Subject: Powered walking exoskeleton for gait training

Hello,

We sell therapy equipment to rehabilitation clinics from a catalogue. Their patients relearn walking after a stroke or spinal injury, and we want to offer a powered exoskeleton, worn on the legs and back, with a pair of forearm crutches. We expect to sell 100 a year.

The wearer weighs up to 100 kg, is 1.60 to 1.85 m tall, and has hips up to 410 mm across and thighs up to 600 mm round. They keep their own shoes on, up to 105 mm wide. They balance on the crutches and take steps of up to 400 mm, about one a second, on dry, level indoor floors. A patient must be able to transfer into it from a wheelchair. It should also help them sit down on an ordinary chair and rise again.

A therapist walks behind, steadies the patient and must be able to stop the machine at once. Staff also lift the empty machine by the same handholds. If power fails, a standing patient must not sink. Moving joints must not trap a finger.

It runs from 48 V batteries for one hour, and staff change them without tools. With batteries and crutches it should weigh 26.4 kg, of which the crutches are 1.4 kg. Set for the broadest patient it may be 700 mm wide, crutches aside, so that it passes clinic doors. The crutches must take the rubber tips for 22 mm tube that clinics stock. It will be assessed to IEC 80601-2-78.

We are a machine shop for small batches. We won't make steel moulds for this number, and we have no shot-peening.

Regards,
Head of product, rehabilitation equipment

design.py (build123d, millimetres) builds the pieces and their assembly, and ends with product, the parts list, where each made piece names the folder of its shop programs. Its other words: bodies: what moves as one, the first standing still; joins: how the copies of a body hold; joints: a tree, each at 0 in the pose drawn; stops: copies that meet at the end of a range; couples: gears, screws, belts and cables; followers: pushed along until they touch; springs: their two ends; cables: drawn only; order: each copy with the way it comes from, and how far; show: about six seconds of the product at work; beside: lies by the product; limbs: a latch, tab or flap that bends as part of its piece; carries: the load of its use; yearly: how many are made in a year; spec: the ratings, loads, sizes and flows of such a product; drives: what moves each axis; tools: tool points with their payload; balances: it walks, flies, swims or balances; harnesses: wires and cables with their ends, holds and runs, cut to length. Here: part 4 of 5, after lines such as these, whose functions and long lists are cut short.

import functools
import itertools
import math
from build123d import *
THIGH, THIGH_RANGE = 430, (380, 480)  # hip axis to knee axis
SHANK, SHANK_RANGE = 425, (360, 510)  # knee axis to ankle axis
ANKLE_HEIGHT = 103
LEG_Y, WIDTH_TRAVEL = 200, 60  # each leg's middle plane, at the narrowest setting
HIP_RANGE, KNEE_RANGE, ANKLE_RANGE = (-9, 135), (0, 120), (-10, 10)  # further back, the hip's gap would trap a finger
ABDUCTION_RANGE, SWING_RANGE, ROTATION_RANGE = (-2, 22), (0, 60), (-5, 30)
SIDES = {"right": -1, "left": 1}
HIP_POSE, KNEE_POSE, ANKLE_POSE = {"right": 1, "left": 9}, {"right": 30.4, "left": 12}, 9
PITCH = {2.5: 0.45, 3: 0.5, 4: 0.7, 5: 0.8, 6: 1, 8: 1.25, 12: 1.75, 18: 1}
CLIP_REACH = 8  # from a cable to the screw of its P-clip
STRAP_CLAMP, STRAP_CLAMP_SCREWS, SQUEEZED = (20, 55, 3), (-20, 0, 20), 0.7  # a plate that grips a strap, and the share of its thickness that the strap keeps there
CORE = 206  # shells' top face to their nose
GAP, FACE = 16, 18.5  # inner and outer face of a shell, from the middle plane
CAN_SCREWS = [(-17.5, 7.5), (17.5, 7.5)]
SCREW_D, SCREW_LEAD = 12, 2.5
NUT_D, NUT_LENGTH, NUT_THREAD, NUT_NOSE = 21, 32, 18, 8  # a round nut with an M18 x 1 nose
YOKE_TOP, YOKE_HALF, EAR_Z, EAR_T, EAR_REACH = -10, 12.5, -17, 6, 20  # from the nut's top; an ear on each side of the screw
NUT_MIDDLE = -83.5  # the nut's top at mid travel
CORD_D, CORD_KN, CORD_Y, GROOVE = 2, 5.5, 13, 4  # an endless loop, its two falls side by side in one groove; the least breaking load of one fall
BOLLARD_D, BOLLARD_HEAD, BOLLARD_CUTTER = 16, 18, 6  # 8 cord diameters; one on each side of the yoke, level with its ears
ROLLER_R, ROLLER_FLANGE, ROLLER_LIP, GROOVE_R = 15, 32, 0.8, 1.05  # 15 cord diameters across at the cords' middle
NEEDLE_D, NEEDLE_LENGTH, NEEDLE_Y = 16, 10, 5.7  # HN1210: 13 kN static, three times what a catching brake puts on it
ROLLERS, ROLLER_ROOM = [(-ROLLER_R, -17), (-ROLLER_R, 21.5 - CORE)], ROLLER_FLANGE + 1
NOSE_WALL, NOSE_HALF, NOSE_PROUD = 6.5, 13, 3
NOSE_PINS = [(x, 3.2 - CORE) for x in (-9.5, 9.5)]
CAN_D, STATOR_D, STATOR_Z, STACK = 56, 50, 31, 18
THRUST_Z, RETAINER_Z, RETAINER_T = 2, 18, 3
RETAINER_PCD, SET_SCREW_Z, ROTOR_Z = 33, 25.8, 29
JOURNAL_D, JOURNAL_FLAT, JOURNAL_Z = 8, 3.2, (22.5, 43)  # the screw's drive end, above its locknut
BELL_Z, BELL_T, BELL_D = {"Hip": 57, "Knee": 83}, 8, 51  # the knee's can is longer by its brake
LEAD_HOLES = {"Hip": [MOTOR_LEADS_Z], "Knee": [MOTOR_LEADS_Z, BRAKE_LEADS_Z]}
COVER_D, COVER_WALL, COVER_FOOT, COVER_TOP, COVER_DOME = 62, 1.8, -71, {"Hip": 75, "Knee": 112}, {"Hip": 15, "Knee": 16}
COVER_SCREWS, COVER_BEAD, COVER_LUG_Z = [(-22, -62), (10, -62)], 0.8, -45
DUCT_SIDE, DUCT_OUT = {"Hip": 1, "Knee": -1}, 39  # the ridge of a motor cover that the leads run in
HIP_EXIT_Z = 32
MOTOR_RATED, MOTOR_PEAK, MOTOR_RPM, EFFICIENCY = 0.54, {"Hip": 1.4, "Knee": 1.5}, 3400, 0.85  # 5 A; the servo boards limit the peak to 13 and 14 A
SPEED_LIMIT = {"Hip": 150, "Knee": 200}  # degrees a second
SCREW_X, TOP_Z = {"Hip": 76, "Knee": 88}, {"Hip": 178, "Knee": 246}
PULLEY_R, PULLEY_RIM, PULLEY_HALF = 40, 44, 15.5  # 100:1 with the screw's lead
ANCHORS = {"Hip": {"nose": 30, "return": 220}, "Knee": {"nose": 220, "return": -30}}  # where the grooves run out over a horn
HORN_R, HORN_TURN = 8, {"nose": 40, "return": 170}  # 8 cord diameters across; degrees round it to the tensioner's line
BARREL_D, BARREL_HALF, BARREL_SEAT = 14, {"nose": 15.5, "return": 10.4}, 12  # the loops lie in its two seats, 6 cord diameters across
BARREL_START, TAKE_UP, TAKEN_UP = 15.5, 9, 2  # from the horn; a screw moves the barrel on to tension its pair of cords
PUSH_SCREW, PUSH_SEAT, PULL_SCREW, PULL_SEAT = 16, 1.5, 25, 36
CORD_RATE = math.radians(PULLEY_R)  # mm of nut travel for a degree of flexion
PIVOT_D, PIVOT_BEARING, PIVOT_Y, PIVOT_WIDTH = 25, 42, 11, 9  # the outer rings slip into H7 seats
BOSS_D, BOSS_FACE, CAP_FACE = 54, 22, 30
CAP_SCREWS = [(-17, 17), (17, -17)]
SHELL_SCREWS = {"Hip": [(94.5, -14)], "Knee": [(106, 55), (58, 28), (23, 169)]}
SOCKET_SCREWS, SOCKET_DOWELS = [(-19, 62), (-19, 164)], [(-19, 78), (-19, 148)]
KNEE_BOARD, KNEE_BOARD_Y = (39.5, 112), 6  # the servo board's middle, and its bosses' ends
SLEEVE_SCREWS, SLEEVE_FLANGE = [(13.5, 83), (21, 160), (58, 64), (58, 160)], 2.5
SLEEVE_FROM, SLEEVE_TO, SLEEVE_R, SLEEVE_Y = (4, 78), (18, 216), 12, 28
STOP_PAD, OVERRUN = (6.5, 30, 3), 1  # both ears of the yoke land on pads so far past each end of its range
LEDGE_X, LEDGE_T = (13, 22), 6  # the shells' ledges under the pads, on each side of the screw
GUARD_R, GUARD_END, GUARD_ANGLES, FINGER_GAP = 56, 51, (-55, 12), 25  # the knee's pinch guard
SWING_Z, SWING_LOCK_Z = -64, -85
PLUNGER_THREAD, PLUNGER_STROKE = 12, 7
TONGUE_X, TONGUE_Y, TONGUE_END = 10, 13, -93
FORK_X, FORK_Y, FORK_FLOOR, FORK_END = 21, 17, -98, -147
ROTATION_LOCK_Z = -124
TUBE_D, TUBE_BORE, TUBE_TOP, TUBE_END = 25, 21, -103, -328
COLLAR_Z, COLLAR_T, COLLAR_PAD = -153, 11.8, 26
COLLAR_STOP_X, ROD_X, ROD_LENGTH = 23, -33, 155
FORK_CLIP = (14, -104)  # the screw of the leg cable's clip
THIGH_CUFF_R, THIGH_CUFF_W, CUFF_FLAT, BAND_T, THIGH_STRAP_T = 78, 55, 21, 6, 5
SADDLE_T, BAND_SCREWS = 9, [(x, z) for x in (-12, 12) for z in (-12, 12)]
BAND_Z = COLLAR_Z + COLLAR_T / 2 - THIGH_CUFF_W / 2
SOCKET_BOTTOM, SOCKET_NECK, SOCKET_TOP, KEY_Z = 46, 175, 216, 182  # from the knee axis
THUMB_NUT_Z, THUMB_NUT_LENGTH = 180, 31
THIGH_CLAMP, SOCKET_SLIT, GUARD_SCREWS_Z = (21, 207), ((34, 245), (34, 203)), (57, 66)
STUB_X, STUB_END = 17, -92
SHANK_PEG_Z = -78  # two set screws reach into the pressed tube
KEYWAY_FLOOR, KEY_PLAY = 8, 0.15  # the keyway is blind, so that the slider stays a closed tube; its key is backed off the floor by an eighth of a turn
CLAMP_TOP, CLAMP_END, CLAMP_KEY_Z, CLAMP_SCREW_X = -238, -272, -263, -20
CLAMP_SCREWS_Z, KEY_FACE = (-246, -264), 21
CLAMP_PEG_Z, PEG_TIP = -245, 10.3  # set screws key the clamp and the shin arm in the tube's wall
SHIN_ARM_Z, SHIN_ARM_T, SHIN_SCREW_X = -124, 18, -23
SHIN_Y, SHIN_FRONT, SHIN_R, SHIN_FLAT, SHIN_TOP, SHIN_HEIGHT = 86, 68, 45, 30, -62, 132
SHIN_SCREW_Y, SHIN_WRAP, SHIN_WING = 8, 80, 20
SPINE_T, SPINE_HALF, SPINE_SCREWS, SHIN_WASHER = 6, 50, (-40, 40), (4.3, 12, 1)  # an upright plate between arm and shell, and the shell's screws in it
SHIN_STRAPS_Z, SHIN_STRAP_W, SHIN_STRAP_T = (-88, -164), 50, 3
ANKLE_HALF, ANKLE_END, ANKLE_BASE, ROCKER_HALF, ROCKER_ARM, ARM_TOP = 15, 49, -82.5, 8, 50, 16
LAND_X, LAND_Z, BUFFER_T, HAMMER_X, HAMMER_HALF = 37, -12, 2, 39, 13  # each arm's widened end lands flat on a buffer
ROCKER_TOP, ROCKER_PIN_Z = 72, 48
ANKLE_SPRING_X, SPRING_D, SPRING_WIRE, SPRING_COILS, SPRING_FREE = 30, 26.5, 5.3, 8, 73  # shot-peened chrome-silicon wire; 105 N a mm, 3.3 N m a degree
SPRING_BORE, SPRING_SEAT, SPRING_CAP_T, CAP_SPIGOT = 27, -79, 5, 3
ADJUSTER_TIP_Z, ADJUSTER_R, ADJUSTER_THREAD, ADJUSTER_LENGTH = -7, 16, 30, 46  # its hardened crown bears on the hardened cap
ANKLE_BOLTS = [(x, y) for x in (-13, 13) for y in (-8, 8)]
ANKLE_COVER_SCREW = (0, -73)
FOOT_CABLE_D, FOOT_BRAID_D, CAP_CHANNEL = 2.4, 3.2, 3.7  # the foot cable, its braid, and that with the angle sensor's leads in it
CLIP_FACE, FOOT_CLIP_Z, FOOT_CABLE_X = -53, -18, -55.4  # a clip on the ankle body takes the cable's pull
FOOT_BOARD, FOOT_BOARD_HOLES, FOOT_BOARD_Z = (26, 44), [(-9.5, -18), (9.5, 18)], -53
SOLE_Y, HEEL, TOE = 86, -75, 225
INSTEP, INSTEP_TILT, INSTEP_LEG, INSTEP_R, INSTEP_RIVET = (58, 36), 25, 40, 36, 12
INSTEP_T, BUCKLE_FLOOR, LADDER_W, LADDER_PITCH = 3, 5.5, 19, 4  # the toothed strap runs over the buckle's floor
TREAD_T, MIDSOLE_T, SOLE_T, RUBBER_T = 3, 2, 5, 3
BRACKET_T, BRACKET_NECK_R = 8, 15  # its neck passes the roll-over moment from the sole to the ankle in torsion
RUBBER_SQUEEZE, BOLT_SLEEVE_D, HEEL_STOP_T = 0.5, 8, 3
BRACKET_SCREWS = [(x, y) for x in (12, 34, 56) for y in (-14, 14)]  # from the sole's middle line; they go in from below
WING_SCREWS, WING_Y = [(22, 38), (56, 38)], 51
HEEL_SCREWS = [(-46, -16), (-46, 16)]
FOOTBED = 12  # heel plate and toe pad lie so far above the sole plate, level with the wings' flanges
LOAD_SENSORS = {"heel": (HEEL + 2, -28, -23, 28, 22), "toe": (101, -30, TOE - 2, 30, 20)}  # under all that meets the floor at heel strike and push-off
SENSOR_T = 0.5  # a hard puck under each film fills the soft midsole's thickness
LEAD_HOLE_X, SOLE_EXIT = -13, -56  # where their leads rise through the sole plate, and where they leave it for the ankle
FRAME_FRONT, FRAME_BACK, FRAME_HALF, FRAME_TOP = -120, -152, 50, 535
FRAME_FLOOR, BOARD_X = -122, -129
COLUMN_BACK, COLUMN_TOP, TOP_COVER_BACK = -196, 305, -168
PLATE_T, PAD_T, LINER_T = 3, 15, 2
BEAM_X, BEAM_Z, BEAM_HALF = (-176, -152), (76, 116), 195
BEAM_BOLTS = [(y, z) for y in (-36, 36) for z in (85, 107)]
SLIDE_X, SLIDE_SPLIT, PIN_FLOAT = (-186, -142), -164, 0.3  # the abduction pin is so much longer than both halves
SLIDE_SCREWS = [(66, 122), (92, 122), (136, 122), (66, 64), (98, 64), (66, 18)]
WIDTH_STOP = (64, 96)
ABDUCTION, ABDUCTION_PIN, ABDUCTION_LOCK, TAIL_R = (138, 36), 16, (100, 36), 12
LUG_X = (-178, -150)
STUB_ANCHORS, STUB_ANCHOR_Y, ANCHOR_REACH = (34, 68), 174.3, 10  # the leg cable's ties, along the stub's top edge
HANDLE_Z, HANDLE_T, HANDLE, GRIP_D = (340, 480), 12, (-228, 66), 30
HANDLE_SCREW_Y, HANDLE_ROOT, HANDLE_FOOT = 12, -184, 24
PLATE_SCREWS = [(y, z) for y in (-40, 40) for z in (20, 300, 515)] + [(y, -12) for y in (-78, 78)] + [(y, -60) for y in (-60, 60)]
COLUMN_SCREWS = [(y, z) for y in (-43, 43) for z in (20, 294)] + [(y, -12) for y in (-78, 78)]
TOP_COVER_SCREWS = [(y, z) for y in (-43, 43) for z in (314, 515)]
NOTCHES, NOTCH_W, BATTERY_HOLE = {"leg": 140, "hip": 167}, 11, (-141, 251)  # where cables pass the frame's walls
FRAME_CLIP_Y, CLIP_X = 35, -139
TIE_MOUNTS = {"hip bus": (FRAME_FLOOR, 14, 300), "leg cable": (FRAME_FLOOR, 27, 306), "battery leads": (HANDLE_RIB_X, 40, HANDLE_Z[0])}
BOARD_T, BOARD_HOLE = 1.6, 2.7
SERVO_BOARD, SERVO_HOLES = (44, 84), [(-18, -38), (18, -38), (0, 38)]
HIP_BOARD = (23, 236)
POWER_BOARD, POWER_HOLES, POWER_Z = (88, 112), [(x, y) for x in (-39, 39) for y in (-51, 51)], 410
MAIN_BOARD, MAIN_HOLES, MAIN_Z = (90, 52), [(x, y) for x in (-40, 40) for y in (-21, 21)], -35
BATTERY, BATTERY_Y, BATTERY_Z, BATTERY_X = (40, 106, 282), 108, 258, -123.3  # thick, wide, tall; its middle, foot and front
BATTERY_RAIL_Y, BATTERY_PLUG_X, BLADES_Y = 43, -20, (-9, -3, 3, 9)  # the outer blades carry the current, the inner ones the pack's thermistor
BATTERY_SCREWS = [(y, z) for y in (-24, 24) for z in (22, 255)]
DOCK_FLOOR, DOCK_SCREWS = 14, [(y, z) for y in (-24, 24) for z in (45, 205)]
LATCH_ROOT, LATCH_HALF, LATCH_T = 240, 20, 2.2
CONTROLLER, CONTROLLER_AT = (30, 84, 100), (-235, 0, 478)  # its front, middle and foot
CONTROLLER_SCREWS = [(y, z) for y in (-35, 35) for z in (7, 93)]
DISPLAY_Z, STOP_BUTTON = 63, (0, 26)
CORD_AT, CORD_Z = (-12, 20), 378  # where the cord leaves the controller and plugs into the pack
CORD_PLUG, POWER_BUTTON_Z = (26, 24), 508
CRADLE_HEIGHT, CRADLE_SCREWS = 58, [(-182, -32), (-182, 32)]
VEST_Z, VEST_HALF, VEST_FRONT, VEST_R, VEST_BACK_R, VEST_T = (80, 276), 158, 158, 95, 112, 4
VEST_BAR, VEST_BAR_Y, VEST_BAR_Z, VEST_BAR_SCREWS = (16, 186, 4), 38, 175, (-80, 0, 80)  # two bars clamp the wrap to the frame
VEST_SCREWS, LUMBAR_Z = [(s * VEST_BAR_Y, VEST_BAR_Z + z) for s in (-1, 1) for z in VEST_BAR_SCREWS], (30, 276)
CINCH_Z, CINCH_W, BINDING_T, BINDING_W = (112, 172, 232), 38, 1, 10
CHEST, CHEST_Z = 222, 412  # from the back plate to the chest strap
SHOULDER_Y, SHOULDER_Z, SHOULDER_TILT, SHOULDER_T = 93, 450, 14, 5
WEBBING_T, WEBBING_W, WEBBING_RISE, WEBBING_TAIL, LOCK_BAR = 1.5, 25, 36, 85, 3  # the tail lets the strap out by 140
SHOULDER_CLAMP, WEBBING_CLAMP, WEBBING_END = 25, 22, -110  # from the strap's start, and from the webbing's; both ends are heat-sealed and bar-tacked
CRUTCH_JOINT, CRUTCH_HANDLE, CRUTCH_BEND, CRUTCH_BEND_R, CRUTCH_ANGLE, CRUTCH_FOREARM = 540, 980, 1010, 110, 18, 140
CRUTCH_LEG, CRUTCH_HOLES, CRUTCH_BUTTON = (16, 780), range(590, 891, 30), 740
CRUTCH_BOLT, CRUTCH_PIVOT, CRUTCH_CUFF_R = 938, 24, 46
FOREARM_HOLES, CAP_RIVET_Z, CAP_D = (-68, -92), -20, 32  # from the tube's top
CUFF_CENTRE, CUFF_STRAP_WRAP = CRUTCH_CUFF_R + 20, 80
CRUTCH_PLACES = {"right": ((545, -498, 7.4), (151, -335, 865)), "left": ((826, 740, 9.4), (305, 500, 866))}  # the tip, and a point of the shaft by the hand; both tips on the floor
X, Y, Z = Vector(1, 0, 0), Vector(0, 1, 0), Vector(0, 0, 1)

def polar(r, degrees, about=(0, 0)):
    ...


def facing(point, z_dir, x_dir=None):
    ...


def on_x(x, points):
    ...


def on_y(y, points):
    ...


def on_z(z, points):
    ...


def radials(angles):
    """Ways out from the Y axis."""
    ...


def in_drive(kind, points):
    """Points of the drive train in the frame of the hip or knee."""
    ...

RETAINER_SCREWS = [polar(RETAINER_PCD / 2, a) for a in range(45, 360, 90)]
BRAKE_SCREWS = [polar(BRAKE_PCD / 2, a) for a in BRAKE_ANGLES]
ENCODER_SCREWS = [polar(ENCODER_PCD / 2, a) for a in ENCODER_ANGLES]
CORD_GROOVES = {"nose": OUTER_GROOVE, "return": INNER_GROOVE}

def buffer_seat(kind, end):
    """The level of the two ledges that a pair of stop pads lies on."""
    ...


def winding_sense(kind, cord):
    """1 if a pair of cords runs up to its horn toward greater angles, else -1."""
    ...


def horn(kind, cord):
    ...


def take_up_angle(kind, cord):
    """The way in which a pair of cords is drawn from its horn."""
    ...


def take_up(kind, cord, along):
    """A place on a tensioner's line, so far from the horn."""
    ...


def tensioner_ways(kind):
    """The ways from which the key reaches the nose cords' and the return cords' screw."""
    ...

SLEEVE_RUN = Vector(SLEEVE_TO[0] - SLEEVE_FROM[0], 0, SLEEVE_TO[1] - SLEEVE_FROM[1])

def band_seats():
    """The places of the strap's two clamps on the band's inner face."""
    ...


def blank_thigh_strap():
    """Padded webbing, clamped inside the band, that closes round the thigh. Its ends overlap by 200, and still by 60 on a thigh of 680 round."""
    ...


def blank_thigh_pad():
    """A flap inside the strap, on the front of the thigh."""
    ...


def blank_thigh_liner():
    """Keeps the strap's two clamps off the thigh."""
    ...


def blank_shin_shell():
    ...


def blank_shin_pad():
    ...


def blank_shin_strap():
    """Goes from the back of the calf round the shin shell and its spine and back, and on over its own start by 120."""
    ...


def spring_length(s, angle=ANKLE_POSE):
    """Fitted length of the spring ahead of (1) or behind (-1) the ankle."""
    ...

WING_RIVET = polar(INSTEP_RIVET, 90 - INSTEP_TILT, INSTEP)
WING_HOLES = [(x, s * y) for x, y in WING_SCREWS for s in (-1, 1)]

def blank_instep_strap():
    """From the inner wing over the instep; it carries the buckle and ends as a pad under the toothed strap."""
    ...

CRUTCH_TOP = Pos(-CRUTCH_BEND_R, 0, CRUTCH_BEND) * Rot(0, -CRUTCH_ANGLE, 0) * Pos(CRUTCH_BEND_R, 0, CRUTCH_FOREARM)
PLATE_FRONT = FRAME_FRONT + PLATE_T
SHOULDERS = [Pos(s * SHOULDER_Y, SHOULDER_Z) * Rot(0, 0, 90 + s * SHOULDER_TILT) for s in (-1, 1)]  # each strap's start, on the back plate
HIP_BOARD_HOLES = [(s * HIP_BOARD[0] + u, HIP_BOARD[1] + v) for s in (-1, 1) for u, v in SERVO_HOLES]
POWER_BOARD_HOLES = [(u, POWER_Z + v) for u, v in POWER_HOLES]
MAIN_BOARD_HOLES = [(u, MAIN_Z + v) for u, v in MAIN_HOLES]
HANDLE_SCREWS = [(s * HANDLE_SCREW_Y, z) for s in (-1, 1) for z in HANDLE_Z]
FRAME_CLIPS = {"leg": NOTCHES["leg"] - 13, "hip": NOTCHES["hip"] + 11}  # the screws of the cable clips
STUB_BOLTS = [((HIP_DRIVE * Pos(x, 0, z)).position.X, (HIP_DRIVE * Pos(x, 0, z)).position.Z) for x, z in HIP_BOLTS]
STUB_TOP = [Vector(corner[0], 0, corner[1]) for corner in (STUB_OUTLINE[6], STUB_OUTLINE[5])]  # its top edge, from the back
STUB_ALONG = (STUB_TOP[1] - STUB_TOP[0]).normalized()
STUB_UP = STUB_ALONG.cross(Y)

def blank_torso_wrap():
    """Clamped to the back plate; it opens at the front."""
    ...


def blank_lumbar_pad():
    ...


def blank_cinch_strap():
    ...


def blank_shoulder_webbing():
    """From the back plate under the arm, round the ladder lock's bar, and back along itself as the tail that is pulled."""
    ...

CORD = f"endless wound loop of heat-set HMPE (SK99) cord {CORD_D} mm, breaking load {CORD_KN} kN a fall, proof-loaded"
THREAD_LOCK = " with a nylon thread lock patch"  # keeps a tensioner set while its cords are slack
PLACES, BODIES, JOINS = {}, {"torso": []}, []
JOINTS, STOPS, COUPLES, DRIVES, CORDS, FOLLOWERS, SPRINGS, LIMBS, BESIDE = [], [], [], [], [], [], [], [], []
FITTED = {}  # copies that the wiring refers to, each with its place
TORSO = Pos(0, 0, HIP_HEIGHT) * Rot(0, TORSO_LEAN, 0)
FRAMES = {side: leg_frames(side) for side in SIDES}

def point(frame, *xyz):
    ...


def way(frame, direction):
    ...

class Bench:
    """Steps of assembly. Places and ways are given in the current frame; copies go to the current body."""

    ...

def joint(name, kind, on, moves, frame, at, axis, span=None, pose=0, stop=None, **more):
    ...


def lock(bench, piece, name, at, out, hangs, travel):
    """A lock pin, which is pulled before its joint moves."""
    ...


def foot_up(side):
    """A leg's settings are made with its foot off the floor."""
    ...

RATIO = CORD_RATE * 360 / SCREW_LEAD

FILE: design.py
def motor_unit(kind, name, frame, housing, nut_z, stroke):
    rotor, nut_body, bell_z = name + " rotor", name + " nut", BELL_Z[kind]
    b = Bench(name + " motor", frame, housing)
    can = b.put(kind + " motor can", tag=name + " can")
    duct = X * DUCT_SIDE[kind]
    for z in LEAD_HOLES[kind]:
        b.put("Lead bush", facing(duct * (CAN_D / 2 - 2.9) + Z * z, duct), duct, 10, glue=can)
    b.bearing("Thrust bearing", Pos(0, 0, THRUST_Z), Z, housing, rotor)
    b.put("Bearing retainer", Pos(0, 0, RETAINER_Z), Z, 90)
    b.screws("Countersunk screw", 3, 10, on_z(RETAINER_Z + RETAINER_T, RETAINER_SCREWS), Z)
    b.steps[-1]["travel"] = 90

    spindle = Bench(name + " spindle", frame, nut_body)
    screw, ball_nut = spindle.copy("Ball screw", body=rotor), spindle.copy("Ball nut", Pos(0, 0, nut_z))
    spindle.step([screw, ball_nut])
    spindle.put("Nut yoke", Pos(0, 0, nut_z), -Z, 150)
    spindle.screws("Set screw", 3, 8, [(NUT_D / 2 + 8, 0, nut_z + EAR_Z)], X)
    b.fit(spindle, -Z, 50)
    b.on(frame, rotor).put("Bearing locknut", Pos(0, 0, RETAINER_Z), Z, 90)
    shaft = b.put(kind + " rotor shaft", side=Z, travel=90)
    for out in (X, Y):
        b.screws("Set screw", 4, 10, [out * (JOURNAL_FLAT + 10) + Z * SET_SCREW_Z], out)
        b.steps[-1]["travel"] = 30
    b.on(frame, housing)
    stator, windings, magnets = b.copy("Motor stator", Pos(0, 0, STATOR_Z)), b.copy("Motor windings", Pos(0, 0, STATOR_Z)), b.copy("Motor rotor", Pos(0, 0, STATOR_Z), rotor)
    b.step([stator, windings, magnets], Z, 80)
    FITTED[name + " motor"] = windings, frame

    end = Bench(name + " bell", frame, housing)
    bell = end.put("End bell", Pos(0, 0, bell_z))
    tail = end.bearing("Tail bearing", Pos(0, 0, bell_z), -Z, housing, rotor, 20)
    if kind == "Knee":
        brake = [end.copy("Brake body", Pos(0, 0, bell_z)), end.copy("Brake disc", Pos(0, 0, bell_z), rotor)]
        end.step(brake, -Z, 20)
        end.screws("Cap screw", 3, 14, on_z(bell_z + BELL_T, BRAKE_SCREWS), Z)
        FITTED[name + " brake"] = brake[0], frame
    b.fit(end, Z, 50)
    for s in (-1, 1):
        b.screws("Countersunk screw", 3, 8, [(s * CAN_D / 2, 0, bell_z + BELL_T / 2)], X * s)
    b.put("Magnet", Pos(0, 0, bell_z + BELL_T - 4), Z, 20, body=rotor, glue=shaft)
    b.put("Motor encoder", Pos(0, 0, bell_z + BELL_T), Z, 20, tag=name + " encoder")
    b.screws("Cap screw", 2.5, 8, on_z(bell_z + BELL_T + 2, ENCODER_SCREWS), Z)

    nose = Bench(name + " nose", frame, housing)
    block = nose.put("Nose block", tag=name + " nose")
    floating = nose.bearing("Nose bearing", Pos(0, 0, NOSE_WALL - CORE - 5), Z, housing, rotor, 20)
    b.fit(nose, -Z, 20)
    JOINS.extend([[stator, can, "glue"], [magnets, shaft, "glue"], [tail[0], bell, "press"], [floating[0], block, "press"]])
    JOINS.extend([[tail[1], shaft, "press"], [floating[1], screw, "press"]])  # push fits, in which the shaft's ends can float
    joint(nut_body, "slide", housing, nut_body, frame, (0, 0, nut_z - NUT_LENGTH / 2), Z, stroke)
    joint(rotor, "hinge", housing, rotor, frame, (0, 0, RETAINER_Z / 2), Z)
    COUPLES.append({"follows": rotor, "drive": nut_body, "ratio": -360 / SCREW_LEAD, "between": [screw, ball_nut], "unit": True})
    DRIVES.append({"joint": name, "by": [stator, magnets], "rated": round(MOTOR_RATED * RATIO * EFFICIENCY), "peak": int(MOTOR_PEAK[kind] * RATIO * EFFICIENCY),
                   "speed": min(SPEED_LIMIT[kind], 6 * MOTOR_RPM / RATIO), "brake": kind == "Knee"})
    return b


def heading(a, ra, b, rb):
    """The way of a taut cord from one round to the next. A radius is positive where the cord turns toward greater angles."""
    return math.degrees(math.atan2(b[1] - a[1], b[0] - a[0]) - math.asin((rb - ra) / math.dist(a, b)))


def wrapped(body, frame, y, centre, r, start, end):
    """The points of a cord on a round, from one heading to another."""
    turn = math.copysign(math.copysign(1, r) * (end - start) % 360, r)
    steps = math.ceil(abs(turn) / 50)
    return [[body, point(frame, *on_y(y, [polar(r, a - 90, centre)])[0]), way(frame, radials([a])[0])] for a in (start + turn * k / steps for k in range(steps + 1))]


def reeve(kind, name, frame, housing, pulley_frame, link, nut_z):
    """Both falls of each loop run from the yoke's bollard round a roller, wind on the pulley, and turn over the horn to meet again behind the barrel."""
    # The points on the pulley turn with it, where the cord winds on and off
    bollard = in_drive(kind, [(0, nut_z + EAR_Z)])[0]
    hand = 1 if kind == "Knee" else -1  # the hip's housing faces the other way than its pulley
    for cord, centre, sense in zip(("return", "nose"), in_drive(kind, ROLLERS), (1, -1)):
        anchor, onward, barrel = ANCHORS[kind][cord], winding_sense(kind, cord), take_up(kind, cord, BARREL_START + TAKEN_UP)
        roller_r, pulley_r, horn_r = sense * ROLLER_R, -sense * PULLEY_R, onward * (HORN_R + CORD_D / 2)
        to_pulley, leaves = heading(centre, roller_r, (0, 0), pulley_r), (frame.inverse() * pulley_frame * Pos(radials([anchor])[0])).position
        for s, fall in itertools.product((-1, 1), (-1, 1)):
            bollard_r, barrel_r, groove = fall * (BOLLARD_D + CORD_D) / 2, fall * (BARREL_SEAT + CORD_D) / 2, CORD_GROOVES[cord] + fall * CORD_D / 2
            to_roller, to_barrel = heading(bollard, bollard_r, centre, roller_r), heading(horn(kind, cord), horn_r, barrel, barrel_r)
            lands, *wound = wrapped(link, frame, s * groove, (0, 0), pulley_r, to_pulley, math.degrees(math.atan2(leaves.Z, leaves.X)) - 90 * sense)
            CORDS.append({"d": CORD_D, "bought": CORD, "finish": "#b8b8b0 HMPE cord", "through": [
                *wrapped(name + " nut", frame, s * (CORD_Y - sense * CORD_D / 2), bollard, bollard_r, 90 * (sense - fall), to_roller),
                *wrapped(housing, frame, s * (CORD_Y + fall * CORD_D / 2), centre, roller_r, to_roller, to_pulley),
                [housing, *lands[1:]], *wound,
                *wrapped(link, pulley_frame, hand * s * groove, horn(kind, cord), horn_r, anchor + 90 * onward, to_barrel)[1:],
                *wrapped(link, pulley_frame, hand * s * CORD_GROOVES[cord], barrel, barrel_r, to_barrel, take_up_angle(kind, cord) + 90 * fall)]})


def drive(kind, side, housing, link):
    """A hip or knee drive, built up in the shell that faces the wearer."""
    name, frame, pulley_frame = f"{side} {kind.lower()}", FRAMES[side][kind], FRAMES[side]["thigh" if kind == "Hip" else "shank"]
    span, pose = (HIP_RANGE, HIP_POSE[side]) if kind == "Hip" else (KNEE_RANGE, KNEE_POSE[side])
    s = SIDES[side] * (1 if kind == "Knee" else -1)  # outward, in the drive's frame
    out, train, nut_z = Y * s, frame * Pos(SCREW_X[kind], 0, TOP_Z[kind]), NUT_MIDDLE + CORD_RATE * (pose - sum(span) / 2)
    first, second = ("Hip shell right", "Hip shell left")[::s] if kind == "Hip" else ("Inner knee shell " + side, "Outer knee shell " + side)
    joint(name, "hinge", housing, link, frame, (0, 0, 0), Y, span, pose)
    b = Bench(name + " drive", frame, housing)
    inner = b.put(first, tag=name + " inner shell")

    motor = motor_unit(kind, name, train, housing, nut_z, [CORD_RATE * (end - pose) for end in span])
    rollers = []
    for which, (x, z) in zip(("top", "nose"), in_drive(kind, ROLLERS)):
        body = f"{name} {which} roller"
        rollers.append(Bench(body, frame * Pos(x, 0, z), body))
        spool = rollers[-1].put("Cord roller", facing((0, 0, 0), Y))
        for end in (Y, -Y):
            rollers[-1].put("Needle bearing", facing(end * NEEDLE_Y, end), end, 15, press=spool)
        joint(body, "hinge", housing, body, frame, (x, 0, z), -Y)
    b.fit(motor, out, 60, *rollers)
    b.step([b.copy("Roller axle", facing(p, Y)) for p in on_y(0, in_drive(kind, ROLLERS))], out, 40)
    for end in (-1, 1):
        for t in (-1, 1):
            b.put("Stop pad", facing((SCREW_X[kind] + t * (LEDGE_X[0] + STOP_PAD[0] / 2), 0, buffer_seat(kind, end)), Z * -end), out, 40, glue=inner)
    b.dowels(3, 36, on_y(0, in_drive(kind, NOSE_PINS)), out, FITTED[name + " nose"][0])

    output = Bench(name + " output", pulley_frame, link)
    pulley = output.put(kind + " pulley", tag=name + " pulley")
    pivot = output.put("Pivot shaft", facing((0, 0, 0), out), out, 50, press=pulley)
    output.put("Magnet", facing(out * (BOSS_FACE - 3.5), out), out, 20, glue=pivot)
    (push, pull), barrel = tensioner_ways(kind), BARREL_START + TAKEN_UP
    for cord, along in (("nose", -push), ("return", pull)):
        output.put(cord.capitalize() + " barrel", facing(on_y(0, [take_up(kind, cord, barrel)])[0], Y, along), Y, 40)
    output.screws("Set screw", 6, PUSH_SCREW, on_y(0, [take_up(kind, "nose", barrel - BARREL_D / 2 + PUSH_SEAT - PUSH_SCREW)]), push, THREAD_LOCK)
    output.screws("Cap screw", 5, PULL_SCREW, on_y(0, [take_up(kind, "return", PULL_SEAT)]), pull, THREAD_LOCK)
    for end in (-Y, Y):
        JOINS.append([output.bearing("Pivot bearing", facing(end * PIVOT_Y, end), end, housing, link, 20)[1], pivot, "press"])
    if kind == "Knee":
        output.put("Knee guard", side=Y, travel=40)
        for radial in radials(GUARD_ANGLES):
            output.screws("Cap screw", 3, 10, [radial * (GUARD_R - 6.5)], radial)
    b.fit(output, out, 50)
    COUPLES.append({"follows": name + " nut", "drive": name, "ratio": CORD_RATE, "cable": True})
    reeve(kind, name, frame, housing, pulley_frame, link, nut_z)

    if kind == "Knee":
        socket = b.put("Thigh socket " + side, side=out, tag=name + " socket")
        b.dowels(6, 36, on_y(0, SOCKET_DOWELS), out, socket)
        b.put("Servo board", facing((KNEE_BOARD[0], -s * KNEE_BOARD_Y, KNEE_BOARD[1]), out, X * -s), out, tag=name + " board")
        b.by_way_of(out + Z * 5, out * 60)  # its corner slides in between the nose roller's flanges
        screws = b.screws("Cap screw", 2.5, 6, [(KNEE_BOARD[0] + u, s * (BOARD_T - KNEE_BOARD_Y), KNEE_BOARD[1] + v) for u, v in SERVO_HOLES], out)
        FITTED[name + " board screw"] = screws[-1], frame
    outer = b.put(second, side=out, travel=40, tag=name + " outer shell")
    heads = s if kind == "Knee" else 1
    b.screws("Cap screw", 3, 20, on_y(heads * (FACE - 8), SHELL_SCREWS[kind]), Y * heads)
    for t in (-1, 1):
        b.screws("Countersunk screw", 4, 12, on_y(t * FACE, in_drive(kind, CAN_SCREWS)), Y * t)
        if kind == "Knee":
            b.screws("Button screw", 5, 12, on_y(t * FACE, SOCKET_SCREWS), Y * t)

    sensed = Y * SIDES[side]  # the knee's sensor is outside, the hip's inside
    cap = Bench(name + " sensor", frame * facing(sensed * BOSS_FACE, sensed, (1, 0, 1)), housing)
    lid = cap.put("Sensor cap", tag=name + " sensor cap")
    cap.put("Angle sensor", Pos(0, 0, 0.5), -Z, 20, tag=name + " sensor", glue=lid)
    b.fit(cap, sensed, 20)
    b.put("Pivot plug", facing(-sensed * BOSS_FACE, -sensed), -sensed, 15, snap=inner if kind == "Knee" else outer)
    b.screws("Cap screw", 2.5, 8, on_y(SIDES[side] * (CAP_FACE - 3.4), CAP_SCREWS), sensed)
    return b


def hip(b, side, beam):
    s = SIDES[side]
    slide, housing = side + " pelvis slide", side + " hip housing"
    mirrored = lambda points: [(s * y, z) for y, z in points]
    b.on(TORSO, slide).put("Front slide " + side, side=Y * s, travel=120)
    unit = drive("Hip", side, housing, side + " hip link")
    arm = Bench(side + " stub", TORSO, housing)
    stub = arm.put("Pelvis stub " + side, tag=side + " stub")
    arm.put("Abduction bush", facing((LUG_X[0] + 1.5, *mirrored([ABDUCTION])[0]), X), -X, 40, press=stub)
    unit.on(TORSO).fit(arm, Y * -s, 40)
    unit.screws("Cap screw", 8, 40, on_y(s * (LEG_Y + FACE - 8), STUB_BOLTS), Y * s)
    b.fit(unit, -X, 16)
    b.by_way_of(-16 * X, 130 * s * Y)
    back = Bench(side + " rear slide", TORSO, slide)
    rear = back.put("Rear slide " + side)
    peg = back.dowels(6, 16, on_x(BEAM_X[0], mirrored([WIDTH_STOP])), X, rear)[0]
    b.fit(back, -X, 50)
    b.put("Abduction pin", facing((SLIDE_X[0], *mirrored([ABDUCTION])[0]), -X), -X)
    b.put("Pin washer", facing((SLIDE_X[1] + PIN_FLOAT, *mirrored([ABDUCTION])[0]), X), X, 15)
    b.screws("Button screw", 6, 10, on_x(SLIDE_X[1] + PIN_FLOAT + 1.5, mirrored([ABDUCTION])), X)
    b.screws("Cap screw", 5, 30, on_x(SLIDE_X[0] + 6, mirrored(SLIDE_SCREWS)), -X)
    joint(side + " hip width", "slide", "torso", slide, TORSO, (SLIDE_SPLIT, s * 100, WIDTH_STOP[1]), Y * s, (0, WIDTH_TRAVEL), stop=[peg, beam], holds_by=[rear, beam])
    pin, pulled = lock(b, "Lock pin", side + " abduction", (SLIDE_X[0], *mirrored([ABDUCTION_LOCK])[0]), -X, Z, 56)
    joint(side + " abduction", "hinge", slide, housing, TORSO, (SLIDE_SPLIT, *mirrored([ABDUCTION])[0]), X * s, ABDUCTION_RANGE, stop=[stub, rear], holds_by=[pin, stub], after=pulled | foot_up(side))


def thigh(b, side):
    s, frames = SIDES[side], FRAMES[side]
    frame, knee, out = frames["thigh"], frames["Knee"], Y * s
    link, fork_body, tube_body, housing = (f"{side} {n}" for n in ("hip link", "fork", "thigh tube", "thigh"))
    pulley = FITTED[side + " hip pulley"][0]
    b.on(frame, link).put("Swing bush", facing((-TONGUE_X, 0, SWING_Z), X), X, 40, press=pulley)
    top = Bench(side + " fork", frame, fork_body)
    fork = top.put("Thigh fork " + side)
    for z in (TUBE_TOP - 15, FORK_END + 1):
        top.put("Thigh bush", Pos(0, 0, z), -Z, press=fork)
    b.on(frame, fork_body).fit(top, out, 50)
    b.put("Hinge pin", facing((0, 0, SWING_Z), X), X, 44, press=fork)
    latch, seat = side + " swing-out lock", (FORK_X, 0, SWING_LOCK_Z)  # in front, so that it is uppermost when the robot sits
    pin, pulled = b.copy("Plunger pin", facing(seat, X), latch), {latch: PLUNGER_STROKE}
    b.step([b.copy("Plunger body", facing(seat, X)), pin], X, 25)
    joint(latch, "slide", fork_body, latch, frame, seat, X, (0, PLUNGER_STROKE))
    joint(side + " swing-out", "hinge", link, fork_body, frame, (0, 0, SWING_Z), X * s, SWING_RANGE, stop=[fork, pulley], holds_by=[pin, pulley], after=pulled | foot_up(side))

    column = Bench(side + " thigh tube", frame, tube_body)
    tube = column.put("Thigh tube")
    collar = column.put("Thigh collar " + side, side=Z, travel=110)
    column.dowels(5, 36, [(0, 0, COLLAR_Z)], out, collar)
    rod = column.put("Length rod", Pos(ROD_X, 0, COLLAR_Z + COLLAR_T / 2), -Z, 20)
    b.fit(column, -Z, 60)
    peg = b.put("Shoulder screw", facing((COLLAR_STOP_X, 0, FORK_END), -Z), -Z, 30)
    pin, pulled = lock(b, "Rotation lock", side + " rotation", (0, s * FORK_Y, ROTATION_LOCK_Z), out, Z, 46)
    joint(side + " rotation", "hinge", fork_body, tube_body, frame, (0, 0, ROTATION_LOCK_Z), Z * s, ROTATION_RANGE, stop=[peg, collar], holds_by=[pin, tube], after=pulled | foot_up(side))

    unit = drive("Knee", side, housing, side + " shank")
    socket = FITTED[side + " knee socket"][0]
    setter = Bench(side + " length setter", knee * Pos(ROD_X, 0, THUMB_NUT_Z), housing)
    thumb = setter.put("Thumb nut", body=side + " thumb nut")
    setter.put("Length counter", Pos(0, 0, -0.1), -Z, 30)
    unit.fit(setter, -X, 40)
    unit.put("Rod guard", side=-X, travel=30)
    unit.screws("Button screw", 3, 8, [(-28, 0, z) for z in GUARD_SCREWS_Z], -X)
    b.on(knee, housing).fit(unit, -Z, 130)
    key = b.dowels(6, 32, [(0, 0, KEY_Z)], out, socket)[0]
    b.screws("Cap screw", 5, 16, on_y(s * 8, [THIGH_CLAMP]), out)
    joint(side + " thigh length", "slide", tube_body, housing, knee, (0, 0, KEY_Z), -Z, THIGH_RANGE, THIGH, stop=[key, tube], holds_by=[socket, tube], after=foot_up(side))
    joint(side + " thumb nut", "hinge", housing, side + " thumb nut", knee, (ROD_X, 0, THUMB_NUT_Z + 10), Z)
    COUPLES.append({"follows": side + " thumb nut", "drive": side + " thigh length", "ratio": -360 / PITCH[8], "between": [thumb, rod]})

    b.on(frame, tube_body).put("Thigh band", facing((CUFF_FLAT, -s * COLLAR_PAD, BAND_Z), -out, -X), -out, 20, tag=side + " band")
    b.screws("Countersunk screw", 5, 16, [(x, -s * (COLLAR_PAD + BAND_T), BAND_Z + z) for x, z in BAND_SCREWS], -out)


def foot(side):
    s, frame = SIDES[side], FRAMES[side]["foot"]
    sole, top = frame * Pos(0, -s * SOLE_Y, -ANKLE_HEIGHT), TREAD_T + MIDSOLE_T + SOLE_T
    b = Bench(side + " sole", sole, side + " foot")
    plate = b.put("Sole plate", Pos(0, 0, TREAD_T + MIDSOLE_T), tag=side + " sole")
    b.put("Foot bracket " + side, Pos(0, s * SOLE_Y, top), Z, 30, tag=side + " bracket")
    b.screws("Countersunk screw", 5, 12, on_z(top - SOLE_T, BRACKET_SCREWS), -Z)
    b.put("Sole lead bush", Pos(LEAD_HOLE_X, 0, top - SOLE_T), Z, 15, glue=plate)
    b.put("Lead guard " + side, Pos(0, 0, top), Z, 30, glue=plate)
    films = {zone: b.put(piece, Pos(0, 0, top - SOLE_T - SENSOR_T), -Z, 20, tag=f"{side} {zone} sensor", glue=plate) for zone, piece in zip(LOAD_SENSORS, ("Load sensor", "Toe load sensor"))}
    under = [b.put(zone.capitalize() + " puck", Pos(0, 0, TREAD_T), -Z, 20, glue=film) for zone, film in films.items()]
    under.append(b.put("Midsole", Pos(0, 0, TREAD_T), -Z, 30, tag=side + " midsole", glue=plate))
    b.put("Tread", side=-Z, travel=30, glue=under)
    b.put("Toe pad", Pos(0, 0, top), Z, 30, glue=plate)
    b.put("Heel stop", facing((0, 0, top + FOOTBED - HEEL_STOP_T), Z, -X), Z, 30)
    b.screws("Countersunk screw", 3, 16, on_z(top + FOOTBED, HEEL_SCREWS), Z)
    FITTED[side + " insole"] = None, sole * Pos(0, 0, top + BRACKET_T)
    return b

def binding(b, side):
    b.on(FITTED[side + " insole"][1], side + " foot")
    for hand in SIDES:
        b.put("Binding wing " + hand, side=Z, travel=30)
    b.screws("Countersunk screw", 4, 8, on_z(4, WING_HOLES), Z)
    up = Vector(*on_y(0, [polar(1, 90 - INSTEP_TILT)])[0])
    crown, out, blank = Vector(INSTEP[0], 0, INSTEP[1]) + up * (INSTEP_LEG + INSTEP_R + INSTEP_T), Y * SIDES[side], blank_instep_strap()
    strap = Bench(side + " instep strap", b.frame, b.body)
    strap.step([strap.copy("Ratchet buckle", facing(crown, up, -out)), strap.copy("Toothed strap", facing(crown + up * BUCKLE_FLOOR, up, -out))])
    strap.put("Instep strap", facing(crown, -up, out) * blank.by(blank.crown), -up, 90)
    strap.screws("Button screw", 4, 8, [crown - up * INSTEP_T], -up)
    b.fit(strap, up, 80)
    for t in (-1, 1):
        b.put("Strap rivet", facing(on_y(t * (WING_Y + 3), [WING_RIVET])[0], Y * t), Y * t, 9)


def lower_leg(b, side):
    s, frames = SIDES[side], FRAMES[side]
    frame, body, lower = frames["shank"], side + " shank", side + " lower shank"
    tube = b.on(frame, body).put("Shank tube", side=-Z, press=FITTED[side + " knee pulley"][0], tag=side + " shank tube")
    for t in (-1, 1):
        b.screws("Set screw", 4, 6, [(t * STUB_X, 0, SHANK_PEG_Z)], X * t)
    cuff = Bench(side + " shin cuff", frame, body)
    arm = cuff.put("Shin arm", facing((0, 0, SHIN_ARM_Z), Z * -s))
    front = lambda x, z: facing((x, -s * SHIN_Y, z), -X, -Y)
    cuff.put("Shin spine", front(SHIN_FRONT + SPINE_T, SHIN_ARM_Z), -X, 20)
    cuff.screws("Countersunk screw", 5, 16, [(SHIN_FRONT, -s * SHIN_Y + y, SHIN_ARM_Z) for y in (-SHIN_SCREW_Y, SHIN_SCREW_Y)], -X)
    shell_ = cuff.put("Shin shell", front(SHIN_FRONT, SHIN_TOP - SHIN_HEIGHT / 2) * blank_shin_shell().by_middle(), -X, 20, tag=side + " shin shell")
    seats = [(-s * SHIN_Y, SHIN_ARM_Z + z) for z in SPINE_SCREWS]
    cuff.step([cuff.copy("Shin washer", facing(p, -X)) for p in on_x(SHIN_FRONT - 4, seats)], -X, 20)
    cuff.screws("Button screw", 4, 10, on_x(SHIN_FRONT - 4 - SHIN_WASHER[2], seats), -X)
    cuff.put("Shin pad", front(SHIN_FRONT - 4, SHIN_TOP - SHIN_HEIGHT / 2) * blank_shin_pad().by_middle(), -X, 80, glue=shell_)
    loop = blank_shin_strap()
    for z, end in zip(SHIN_STRAPS_Z, (Z, -Z)):
        place = facing((SHIN_FRONT + SPINE_T + SHIN_STRAP_T, -s * SHIN_Y, z), -X, Y * s) * loop.by(loop.bends[3][0] - SHIN_FLAT / 2)
        cuff.put("Shin strap", place, end, 70, glue=shell_)  # hook-and-loop holds it on the shell and shuts it behind the calf
    b.fit(cuff, -Z, 220)
    b.screws("Cap screw", 6, 18, [(SHIN_SCREW_X, -s * 9, SHIN_ARM_Z)], Y * -s)
    for out in (Y, -Y):
        b.screws("Set screw", 6, 8, [out * (PEG_TIP + 8) + Z * SHIN_ARM_Z], out)
    clamp = b.put("Shank clamp", side=-Z, travel=30, clamp=tube, tag=side + " shank clamp")
    b.screws("Set screw", 5, 10, [(PEG_TIP + 10, 0, CLAMP_PEG_Z)], X)
    JOINS.append([arm, tube, "clamp"])

    stem = Bench(side + " slider", frames["ankle"], lower)
    rocker = stem.put("Ankle rocker", tag=side + " rocker")
    stem.put("Ankle bush", facing((0, -7.5, 0), Y), Y, 30, press=rocker)
    slider = stem.put("Shank slider", side=Z)
    stem.dowels(6, 26, [(0, 0, ROCKER_PIN_Z)], Y, rocker)
    ankle = Bench(side + " ankle", frames["foot"], side + " foot")
    block = ankle.put("Ankle body", tag=side + " ankle")
    caps, buffers = {}, [ankle.put("Ankle buffer", facing((0, 0, LAND_Z), Z, X * t), Z, 30, glue=block) for t in (-1, 1)]
    for end, t in (("Toe", 1), ("Heel", -1)):
        seat, top = (t * ANKLE_SPRING_X, 0, SPRING_SEAT), (t * ANKLE_SPRING_X, 0, SPRING_SEAT + spring_length(t))
        plunger = f"{side} {end.lower()} spring cap"
        spring = ankle.put(end + " spring", Pos(*seat), Z, 100)
        caps[t] = plunger, ankle.put("Spring cap", Pos(*top), Z, body=plunger)
        joint(plunger, "slide", side + " foot", plunger, frames["foot"], top, Z, sorted(spring_length(t, a) for a in ANKLE_RANGE), spring_length(t))
        SPRINGS.append({"copy": spring, "from": [side + " foot", point(frames["foot"], *seat)], "to": [plunger, point(frames["foot"], *top)]})
    ankle.fit(stem, Z, 50)
    ankle.put("Hinge pin", facing((0, 0, 0), Y), Y, 40, press=block)
    ankle.on(frames["ankle"], lower)
    for t, (plunger, cap) in caps.items():
        setter = Bench(plunger + " adjuster", frames["ankle"] * Pos(t * ANKLE_SPRING_X, 0, 0), lower)
        adjuster = setter.put("Ankle adjuster", Pos(0, 0, ADJUSTER_TIP_Z))
        setter.put("Adjuster nut", Pos(0, 0, ARM_TOP), -Z, 30)
        ankle.fit(setter, Z, 40)
        FOLLOWERS.append({"joint": plunger, "between": [cap, adjuster], "toward": 1})
    ankle.on(frames["foot"], side + " foot")
    posts = [(-u, FOOT_BOARD_Z + v) for u, v in FOOT_BOARD_HOLES]
    ankle.step([ankle.copy("Board spacer", facing(p, -X)) for p in on_x(-ANKLE_END, posts)], -X, 20)
    ankle.put("Foot board", facing((-ANKLE_END - 3, 0, FOOT_BOARD_Z), -X, -Y), -X, 20, tag=side + " foot board")
    ankle.screws("Cap screw", 2.5, 8, on_x(-ANKLE_END - 3 - BOARD_T, posts), -X)
    under = ANKLE_BASE + RUBBER_SQUEEZE - RUBBER_T
    ankle.put("Ankle rubber", Pos(0, 0, under), -Z, 20)
    ankle.fit(foot(side), -Z, 140)
    ankle.step([ankle.copy("Bolt sleeve", Pos(*p)) for p in on_z(under - BRACKET_T, ANKLE_BOLTS)], -Z, 20)
    ankle.screws("Button screw", 6, 20, on_z(under - BRACKET_T, ANKLE_BOLTS), -Z)

    b.fit(ankle, -Z, 170)
    key = b.put("Key screw", facing((KEYWAY_FLOOR + KEY_PLAY, 0, CLAMP_KEY_Z), X), X, 25)
    b.screws("Cap screw", 5, 18, [(CLAMP_SCREW_X, 9, z) for z in CLAMP_SCREWS_Z], Y)
    joint(side + " shank length", "slide", body, lower, frame, (0, 0, CLAMP_KEY_Z), -Z, SHANK_RANGE, SHANK, stop=[key, slider], holds_by=[clamp, slider], after=foot_up(side))
    joint(side + " ankle", "hinge", lower, side + " foot", frames["ankle"], (0, 0, 0), -Y, ANKLE_RANGE, ANKLE_POSE, holds_by=[cap, adjuster], after=foot_up(side))
    STOPS.extend({"joint": side + " ankle", "at": end, "between": [rocker, buffer]} for end, buffer in zip(JOINTS[-1]["range"], buffers))


def torso(b):
    b.put("Back frame", tag="frame")
    plate = b.put("Back plate", facing((FRAME_FRONT, 0, 0), X, Y), X, 20)
    b.put("Processor box", side=-X, tag="box")
    b.screws("Countersunk screw", 4, 10, on_x(PLATE_FRONT, PLATE_SCREWS), X)
    for piece, y, z, tag in (("Processor board", 0, MAIN_Z, "processor"), ("Power board", 0, POWER_Z, "power"),
                             *[("Servo board", s * HIP_BOARD[0], HIP_BOARD[1], side + " hip board") for side, s in SIDES.items()]):
        b.put(piece, facing((BOARD_X, y, z), -X, -Y), -X, 40, tag=tag)
    b.screws("Cap screw", 2.5, 6, on_x(BOARD_X - BOARD_T, MAIN_BOARD_HOLES + POWER_BOARD_HOLES + HIP_BOARD_HOLES), -X)
    b.steps[-1]["travel"] = 40
    beam = b.put("Pelvis beam", side=-X, travel=20, tag="beam")
    b.screws("Cap screw", 6, 30, on_x(BEAM_X[0] + 7, BEAM_BOLTS), -X)
    return plate, beam


def battery(b, side):
    frame, body = TORSO * Pos(BATTERY_X, SIDES[side] * BATTERY_Y, BATTERY_Z), side + " battery"
    dock = b.on(frame, "torso").put("Battery dock", side=-X, travel=70)
    b.screws("Countersunk screw", 3, 6, on_x(0.3, DOCK_SCREWS), -X)
    b.put("Dock connector", Pos(BATTERY_PLUG_X, 0, 0), Z, 60, tag=side + " dock", glue=dock)
    pack = Bench(body, frame, body)
    case = pack.put("Battery case")
    pack.put("Cell pack", side=X, glue=case)
    pack.by_way_of(3 * Z, 50 * X)
    pack.put("Battery lid", side=X, travel=20)
    pack.step([pack.copy("Case screw", facing(p, X)) for p in on_x(0, BATTERY_SCREWS)], X, 25)
    b.fit(pack, Z, 310)
    LIMBS.append({"name": body + " latch", "of": dock, "box": [[-3, -LATCH_HALF - 0.5, LATCH_ROOT], [4, LATCH_HALF + 0.5, BATTERY[2] + 13]],
                  "at": point(frame, 1.8, 0, LATCH_ROOT), "axis": way(frame, Y), "range": [0, 4.5]})
    joint(body, "slide", "torso", body, frame, (0, 0, 100), Z, (0, 300), comes_out=True, holds_by="hand", after={body + " latch": 4.5})  # its weight seats it and the latch keeps it in


def clip(b, piece, tag, screw, out, toward, d):
    """A cable clip under its screw; the cable lies on the far side from toward."""
    b.put(piece, facing(Vector(screw) - Vector(toward).normalized() * (d / 2 + CLIP_REACH), out, toward), out, 15, tag=tag)
    FITTED[tag] = FITTED[tag][0], FITTED[tag][1] * Pos(0, 0, d / 2 + 1.2)
    b.screws("Button screw", 4, 8, [Vector(screw) + out * 2.4], out)


def cover_half(b, side, kind, hand):
    t = SIDES[hand]
    b.on(FRAMES[side][kind] * Pos(SCREW_X[kind], 0, TOP_Z[kind]), side + (" hip housing" if kind == "Hip" else " thigh"))
    b.put(f"{kind} motor cover {hand}", side=Y * t, travel=32)
    b.screws("Countersunk screw", 3, 10, [(0, t * COVER_D / 2, BELL_Z[kind] + BELL_T / 2)], Y * t)
    b.screws("Button screw", 2.5, 5, on_y(t * (FACE + 2.5), COVER_SCREWS), Y * t)


def cable_clips(b, side):
    s, frames = SIDES[side], FRAMES[side]
    b.on(TORSO, "torso")
    for run, (x, y, z) in TIE_MOUNTS.items():
        b.put("Tie mount", facing((x, s * y, z), -X), -X, 35, tag=f"{side} {run} tie", glue=FITTED["frame"][0])
    b.put("Lead bush", facing(on_y(s * FRAME_HALF, [BATTERY_HOLE])[0], Y * -s), Y * -s, 4, glue=FITTED["frame"][0])
    clip(b, "Leg cable clip", side + " leg clip 1", (CLIP_X, s * FRAME_CLIP_Y, FRAME_CLIPS["leg"]), -X, -Z, 10)
    clip(b, "Hip cable clip", side + " hip clip", (CLIP_X, s * FRAME_CLIP_Y, FRAME_CLIPS["hip"]), -X, Z, 4)
    b.on(TORSO, side + " hip housing")
    for k, along in enumerate(STUB_ANCHORS, 1):
        at = STUB_TOP[0] + Y * s * STUB_ANCHOR_Y + STUB_ALONG * along
        b.put("Tie anchor", facing(at, STUB_UP, -Y), Y * -s, 15, tag=f"{side} stub {k} tie")
        b.screws("Button screw", 4, 8, [at - STUB_ALONG * ANCHOR_REACH + STUB_UP * 1.6], STUB_UP)
    clip(b.on(frames["thigh"], side + " fork"), "Thigh cable clip", side + " leg clip 2", on_y(s * FORK_Y, [FORK_CLIP])[0], Y * s, (-1, 0, 0.3), 8)
    saddle = facing(on_y(s * SLEEVE_Y, [SLEEVE_FROM])[0], SLEEVE_RUN, X * -s)
    b.on(frames["Knee"], side + " thigh").put("Cable saddle", saddle, Y * s, 15, glue=FITTED[side + " knee outer shell"][0])
    clip(b.on(frames["foot"], side + " foot"), "Foot cable clip", side + " foot clip", (CLIP_FACE, FOOT_CABLE_D / 2 + CLIP_REACH, FOOT_CLIP_Z), -X, Y, FOOT_CABLE_D)
    cover_half(b, side, "Hip", "right")
    b.put("Grommet", facing((DUCT_OUT, 0, HIP_EXIT_Z), X), Y, 15, tag=side + " hip grommet")  # the motor's leads are threaded through it before their housings go on


def leg_covers(b, side):
    s, frames = SIDES[side], FRAMES[side]
    for kind, hand in (("Hip", "left"), ("Knee", "right"), ("Knee", "left")):
        cover_half(b, side, kind, hand)
    b.on(frames["Knee"]).put("Cable sleeve " + side, side=Y * s, travel=30, tag=side + " sleeve")
    b.screws("Button screw", 2.5, 5, on_y(s * (FACE + SLEEVE_FLANGE), SLEEVE_SCREWS), Y * s)
    b.steps[-1]["travel"] = 30
    b.on(frames["foot"], side + " foot")
    for hand, t in SIDES.items():
        b.put("Ankle cover " + hand, side=Y * t, travel=19, tag=f"{side} ankle cover {hand}")
        b.screws("Countersunk screw", 3, 8, on_y(t * (ANKLE_HALF + 3), [ANKLE_COVER_SCREW]), Y * t)


def pack_covers(b):
    b.on(TORSO, "torso").put("Column cover", side=-X, travel=50)
    top, inlet = Bench("top cover", TORSO, "torso"), facing((TOP_COVER_BACK, 0, CORD_Z), -X)
    cover = top.put("Top cover")
    top.put("Cord socket", inlet, -X, 15, tag="cord socket")
    top.put("Socket nut", inlet * Pos(0, 0, -4.5), X, 20)
    top.put("Power button", facing((TOP_COVER_BACK, 0, POWER_BUTTON_Z), -X), -X, 25, tag="power button", snap=cover)
    b.fit(top, -X, 30)
    b.screws("Cap screw", 3, 10, on_x(FRAME_BACK - 4, COLUMN_SCREWS + TOP_COVER_SCREWS), -X)
    b.steps[-1]["travel"] = 60
    handles = Bench("handles", TORSO, "torso")
    handles.put("Handle bracket", Pos(0, 0, HANDLE_Z[0]))
    ends = [(HANDLE[0], s * HANDLE[1]) for s in (-1, 1)]
    for x, y in ends:
        bar = handles.put("Handle bar", Pos(x, y, HANDLE_Z[0] + HANDLE_T / 2), Z, 20)
        handles.put("Handle grip", Pos(x, y, HANDLE_Z[0] + HANDLE_T / 2 + 2), Z, 140, press=bar)
    handles.put("Handle bracket", Pos(0, 0, HANDLE_Z[1]), Z, 20)
    for z, out in zip(HANDLE_Z, (-Z, Z)):
        handles.screws("Button screw", 6, 25, on_z(z + out.Z * HANDLE_T / 2, ends), out)
    b.fit(handles, -X, 30)
    b.screws("Cap screw", 5, 45, on_x(HANDLE_ROOT, HANDLE_SCREWS), -X)
    cradle = b.put("Controller cradle", Pos(*CONTROLLER_AT), -X, 80)
    b.screws("Button screw", 4, 14, on_z(HANDLE_Z[1] + HANDLE_T / 2 + 4, CRADLE_SCREWS), Z)
    unit = Bench("hand controller", TORSO * Pos(*CONTROLLER_AT), "torso")
    case = unit.put("Controller case", snap=cradle)  # the therapist pulls it out upward
    unit.put("Display", facing((2 - CONTROLLER[0], 0, DISPLAY_Z), -X), X, 40, tag="display", glue=case)
    unit.put("Stop button", facing((-CONTROLLER[0], *STOP_BUTTON), -X), -X, 25, tag="stop", snap=case)
    unit.put("Grommet", facing((*CORD_AT, 0), -Z), -Z, 15, tag="controller grommet", snap=case)
    unit.put("Controller lid", side=X, travel=20)
    unit.step([unit.copy("Case screw", facing(p, X)) for p in on_x(0, CONTROLLER_SCREWS)], X, 25)
    b.fit(unit, Z, 80)
    b.put("Cord plug", inlet, -X, 12, tag="cord plug")


def anchor(b, seat, t, length):
    """Clamps a strap of that thickness to the metal under it."""
    frame = b.frame
    b.on(frame * seat * Pos(0, 0, SQUEEZED * t)).put("Strap clamp", side=Z, travel=20)
    b.screws("Countersunk screw", 4, length, [(0, v, STRAP_CLAMP[2]) for v in STRAP_CLAMP_SCREWS], Z)
    b.on(frame)


def thigh_cuff(b, side):
    loop, flap, liner, bend = blank_thigh_strap(), blank_thigh_pad(), blank_thigh_liner(), Pos(2 * CUFF_FLAT, 0, BAND_T)
    b.on(FITTED[side + " band"][1], side + " thigh tube")
    strap = b.put("Thigh strap", bend * loop.by(loop.bends[1][0]), Y * SIDES[side], 65)  # hook-and-loop shuts it on itself
    for seat in band_seats():
        anchor(b, seat, THIGH_STRAP_T, 12)
    b.put("Thigh liner", bend * Pos(0, 0, THIGH_STRAP_T) * liner.by(liner.bends[0][0]), Z - X, 30, glue=strap)  # hook-and-loop
    b.put("Thigh pad", Pos(0, 0, BAND_T + THIGH_STRAP_T) * flap.by(flap.bends[0][0] + flap.allowance(*flap.bends[0][1:])), Z, 30, sew=strap)


def textiles(b, plate):
    webbing, on_plate = blank_shoulder_webbing(), facing((PLATE_FRONT, 0, 0), X, Y)
    for side in SIDES:
        binding(b, side)
        thigh_cuff(b, side)
    vest = Bench("vest", TORSO, "torso")
    wrap = vest.put("Torso wrap", facing((PLATE_FRONT, 0, sum(VEST_Z) / 2), X) * blank_torso_wrap().by_middle())
    for s, z in itertools.product((-1, 1), (VEST_Z[0] + BINDING_W / 2, VEST_Z[1] - BINDING_W / 2)):
        vest.put("Wrap binding", facing((VEST_FRONT + BINDING_T, s * 0.5, z), -X, Y * s), Y * s, 170, sew=wrap)
    for k, z in enumerate(CINCH_Z):
        strap = vest.put("Cinch strap", facing((VEST_FRONT + 2, 0, z), -X) * blank_cinch_strap().by_middle(), X, 170, sew=wrap)  # sewn to one flap, hook-and-loop on the other
        place = facing((VEST_FRONT + 2, 4 - 12 * (k % 2), z), X, -Y)
        d_ring = vest.put("D-ring", place, X, 20)
        vest.put("Ring tab", place * Pos(-12, 0, 0), X, 20, sew=[strap, d_ring])  # the ring hangs loose in the sewn tab
    b.on(TORSO, "torso").fit(vest, X, 300)
    for s in (-1, 1):
        b.put("Wrap clamp", on_plate * Pos(s * VEST_BAR_Y, VEST_BAR_Z, SQUEEZED * VEST_T), X, 20)
    b.screws("Countersunk screw", 4, 16, on_x(PLATE_FRONT + SQUEEZED * VEST_T + VEST_BAR[2], VEST_SCREWS), X)
    b.put("Lumbar pad", facing((PLATE_FRONT + VEST_T, 0, sum(LUMBAR_Z) / 2), X) * blank_lumbar_pad().by_middle(), X, 60, glue=wrap)  # hook-and-loop
    foam = b.put("Back pad", on_plate, X, 30, glue=plate)  # hook-and-loop
    b.put("Back liner", facing((PLATE_FRONT + PAD_T, 0, 0), X, Y), X, 30, glue=foam)
    straps = [b.put("Shoulder strap", on_plate * at, X, 40) for at in SHOULDERS]
    for at, strap in zip(SHOULDERS, straps):
        start = on_plate * at * Pos(WEBBING_END, 0) * Rot(0, 0, 180)
        b.put("Ladder lock", start * webbing.by(webbing.bends[2][0]).inverse(), X, 30, sew=strap)
        b.steps.append({"put": [b.copy("Shoulder webbing", start)], "in_place": "threaded"})
        anchor(b, on_plate * at * Pos(SHOULDER_CLAMP, 0), SHOULDER_T, 10)
        anchor(b, start * Pos(WEBBING_CLAMP, 0), WEBBING_T, 8)
    halves = [b.put("Chest strap", facing((PLATE_FRONT + CHEST, s * 16, CHEST_Z), X, Y * s), X, 20, sew=strap) for s, strap in zip((-1, 1), straps)]
    b.put("Chest buckle", facing((PLATE_FRONT + CHEST + 1.5, 0, CHEST_Z), X), X, 20, sew=halves)  # the webbing is looped through its slots


def crutch(b, side):
    tip, hand = map(Vector, CRUTCH_PLACES[side])
    frame = facing(tip, hand - tip, X)
    c = Bench(side + " crutch", frame, "torso")
    first = len(BODIES["torso"])
    tube = c.put("Crutch tube")
    handle = c.put("Crutch handle", Pos(0, 0, CRUTCH_HANDLE), -Z, 480, glue=tube)
    c.put("Thread insert", facing((0, -19, CRUTCH_BOLT), -Y), -Y, 20, press=handle)
    c.screws("Button screw", 5, 35, [(0, 16, CRUTCH_BOLT)], Y)
    c.put("Crutch collar", Pos(0, 0, CRUTCH_JOINT), -Z, 30, glue=tube)
    leg = c.put("Crutch leg", side=-Z, travel=260)
    c.put("Crutch button", facing((0, -15, CRUTCH_BUTTON), Y), Y, 35, snap=[leg, tube])
    c.put("Crutch tip", side=-Z, travel=70, press=leg)
    cap = c.on(frame * CRUTCH_TOP).put("Crutch cap", side=Z, travel=45, glue=tube)
    c.put("Cap rivet", facing((0, CAP_D / 2, CAP_RIVET_Z), Y), Y, 40, stake=cap)
    c.put("Thread insert", facing((0, -11, CRUTCH_PIVOT), -Y), -Y, 20, press=cap)
    cuff = c.put("Crutch cuff", Pos(0, 0, CRUTCH_PIVOT), X, 40)
    JOINS.append([*c.screws("Button screw", 5, 20, [(0, 9.5, CRUTCH_PIVOT)], Y), cuff, "press"])  # a friction pivot, pinched between the cap's ears
    start = Pos(CUFF_CENTRE, 0, CRUTCH_PIVOT + 6) * Rot(0, 0, -CUFF_STRAP_WRAP / 2) * facing((CRUTCH_CUFF_R + 4, -4, 0), -X, Y)
    c.put("Cuff strap", start, X, 20, glue=cuff)  # self-adhesive hook-and-loop
    BESIDE.extend(BODIES["torso"][first:])
    b.on(Location()).fit(c, Y * SIDES[side], 200)


LINE = Bench("exoskeleton", TORSO, "torso")
BACK_PLATE, BEAM = torso(LINE)
for leg_side in SIDES:
    hip(LINE, leg_side, BEAM)
    thigh(LINE, leg_side)
    lower_leg(LINE, leg_side)
    battery(LINE, leg_side)
for leg_side in SIDES:
    cable_clips(LINE, leg_side)
WIRED_AFTER = LINE.steps[-1]["put"][0]
for leg_side in SIDES:
    leg_covers(LINE, leg_side)
pack_covers(LINE)
textiles(LINE, BACK_PLATE)
for leg_side in SIDES:
    crutch(LINE, leg_side)


# ---- Wiring. Rails:
#   VBAT    two 25.2 V batteries in series, 42 to 58.8 V, 15 A fuse (30 A peak): battery leads to the power board. The processor link brings each one's voltage and thermistor
#   +5V     converter on the power board, 1 A fuse, started by the power button: processor link, controller cord
#   +48V    VBAT behind the drive switch, a slow 8 A fuse for each servo board (12 A peak): hip buses, leg cables. Each servo board makes its own 12, 5 and 3.3 V
#   Motors (5 A, 14 A peak) on J2 of their servo board, encoders on J3, knee brakes (48 V, 0.15 A, 0.5 A fuse) on J4: motor harnesses
#   Angle sensors on J5: the hip's along the leg cable, the knee's with the foot cable. Foot boards on the knee's J6, load sensors on their J2
#   CAN runs from foot to foot, 120 ohm at each end, as a twisted pair of the screened cables. Screens go to GND at the end nearer the power board
#   The stop button lies in the stop loop of the controller cord: open, it drops the knee brakes at once, shuts all bridges 70 ms later, and cuts +48V after 0.1 s
HARNESSES = []
COLOURS = {"+48V": "red", "COIL": "red", "+5V": "orange", "+3V3": "orange", "GND": "black", "CANH": "yellow", "CANL": "green", "U": "brown", "V": "grey", "W": "blue"}


def socket(tag, ref, **more):
    """A crimp housing on a board; its contacts are pushed in once the wires are threaded."""
    return {"board": FITTED[tag][0], "ref": ref, "fitted_in_place": True, **more}


def leads(tag, frame, at, out, row, pitch, by="lead"):
    return {"on": FITTED[tag][0], "by": by, "at": point(frame, *at), "out": way(frame, out), "row": way(frame, row), "pitch": pitch}


def hold(frame, at, along, **how):
    return {**how, "at": point(frame, *at), "along": way(frame, along)}


def clipped(tag):
    return hold(FITTED[tag][1], (0, 0, 0), Y, by=FITTED[tag][0])


def mounted(name, key="tie", height=6.8):
    mount, place = FITTED[name + " tie"]
    return {key: hold(place, (0, 0, height), Y, tie=mount)}


def led(frame, s, *points):
    """Points that a run is led by, given for the left side."""
    return [point(frame, x, s * y, z) for x, y, z in points]
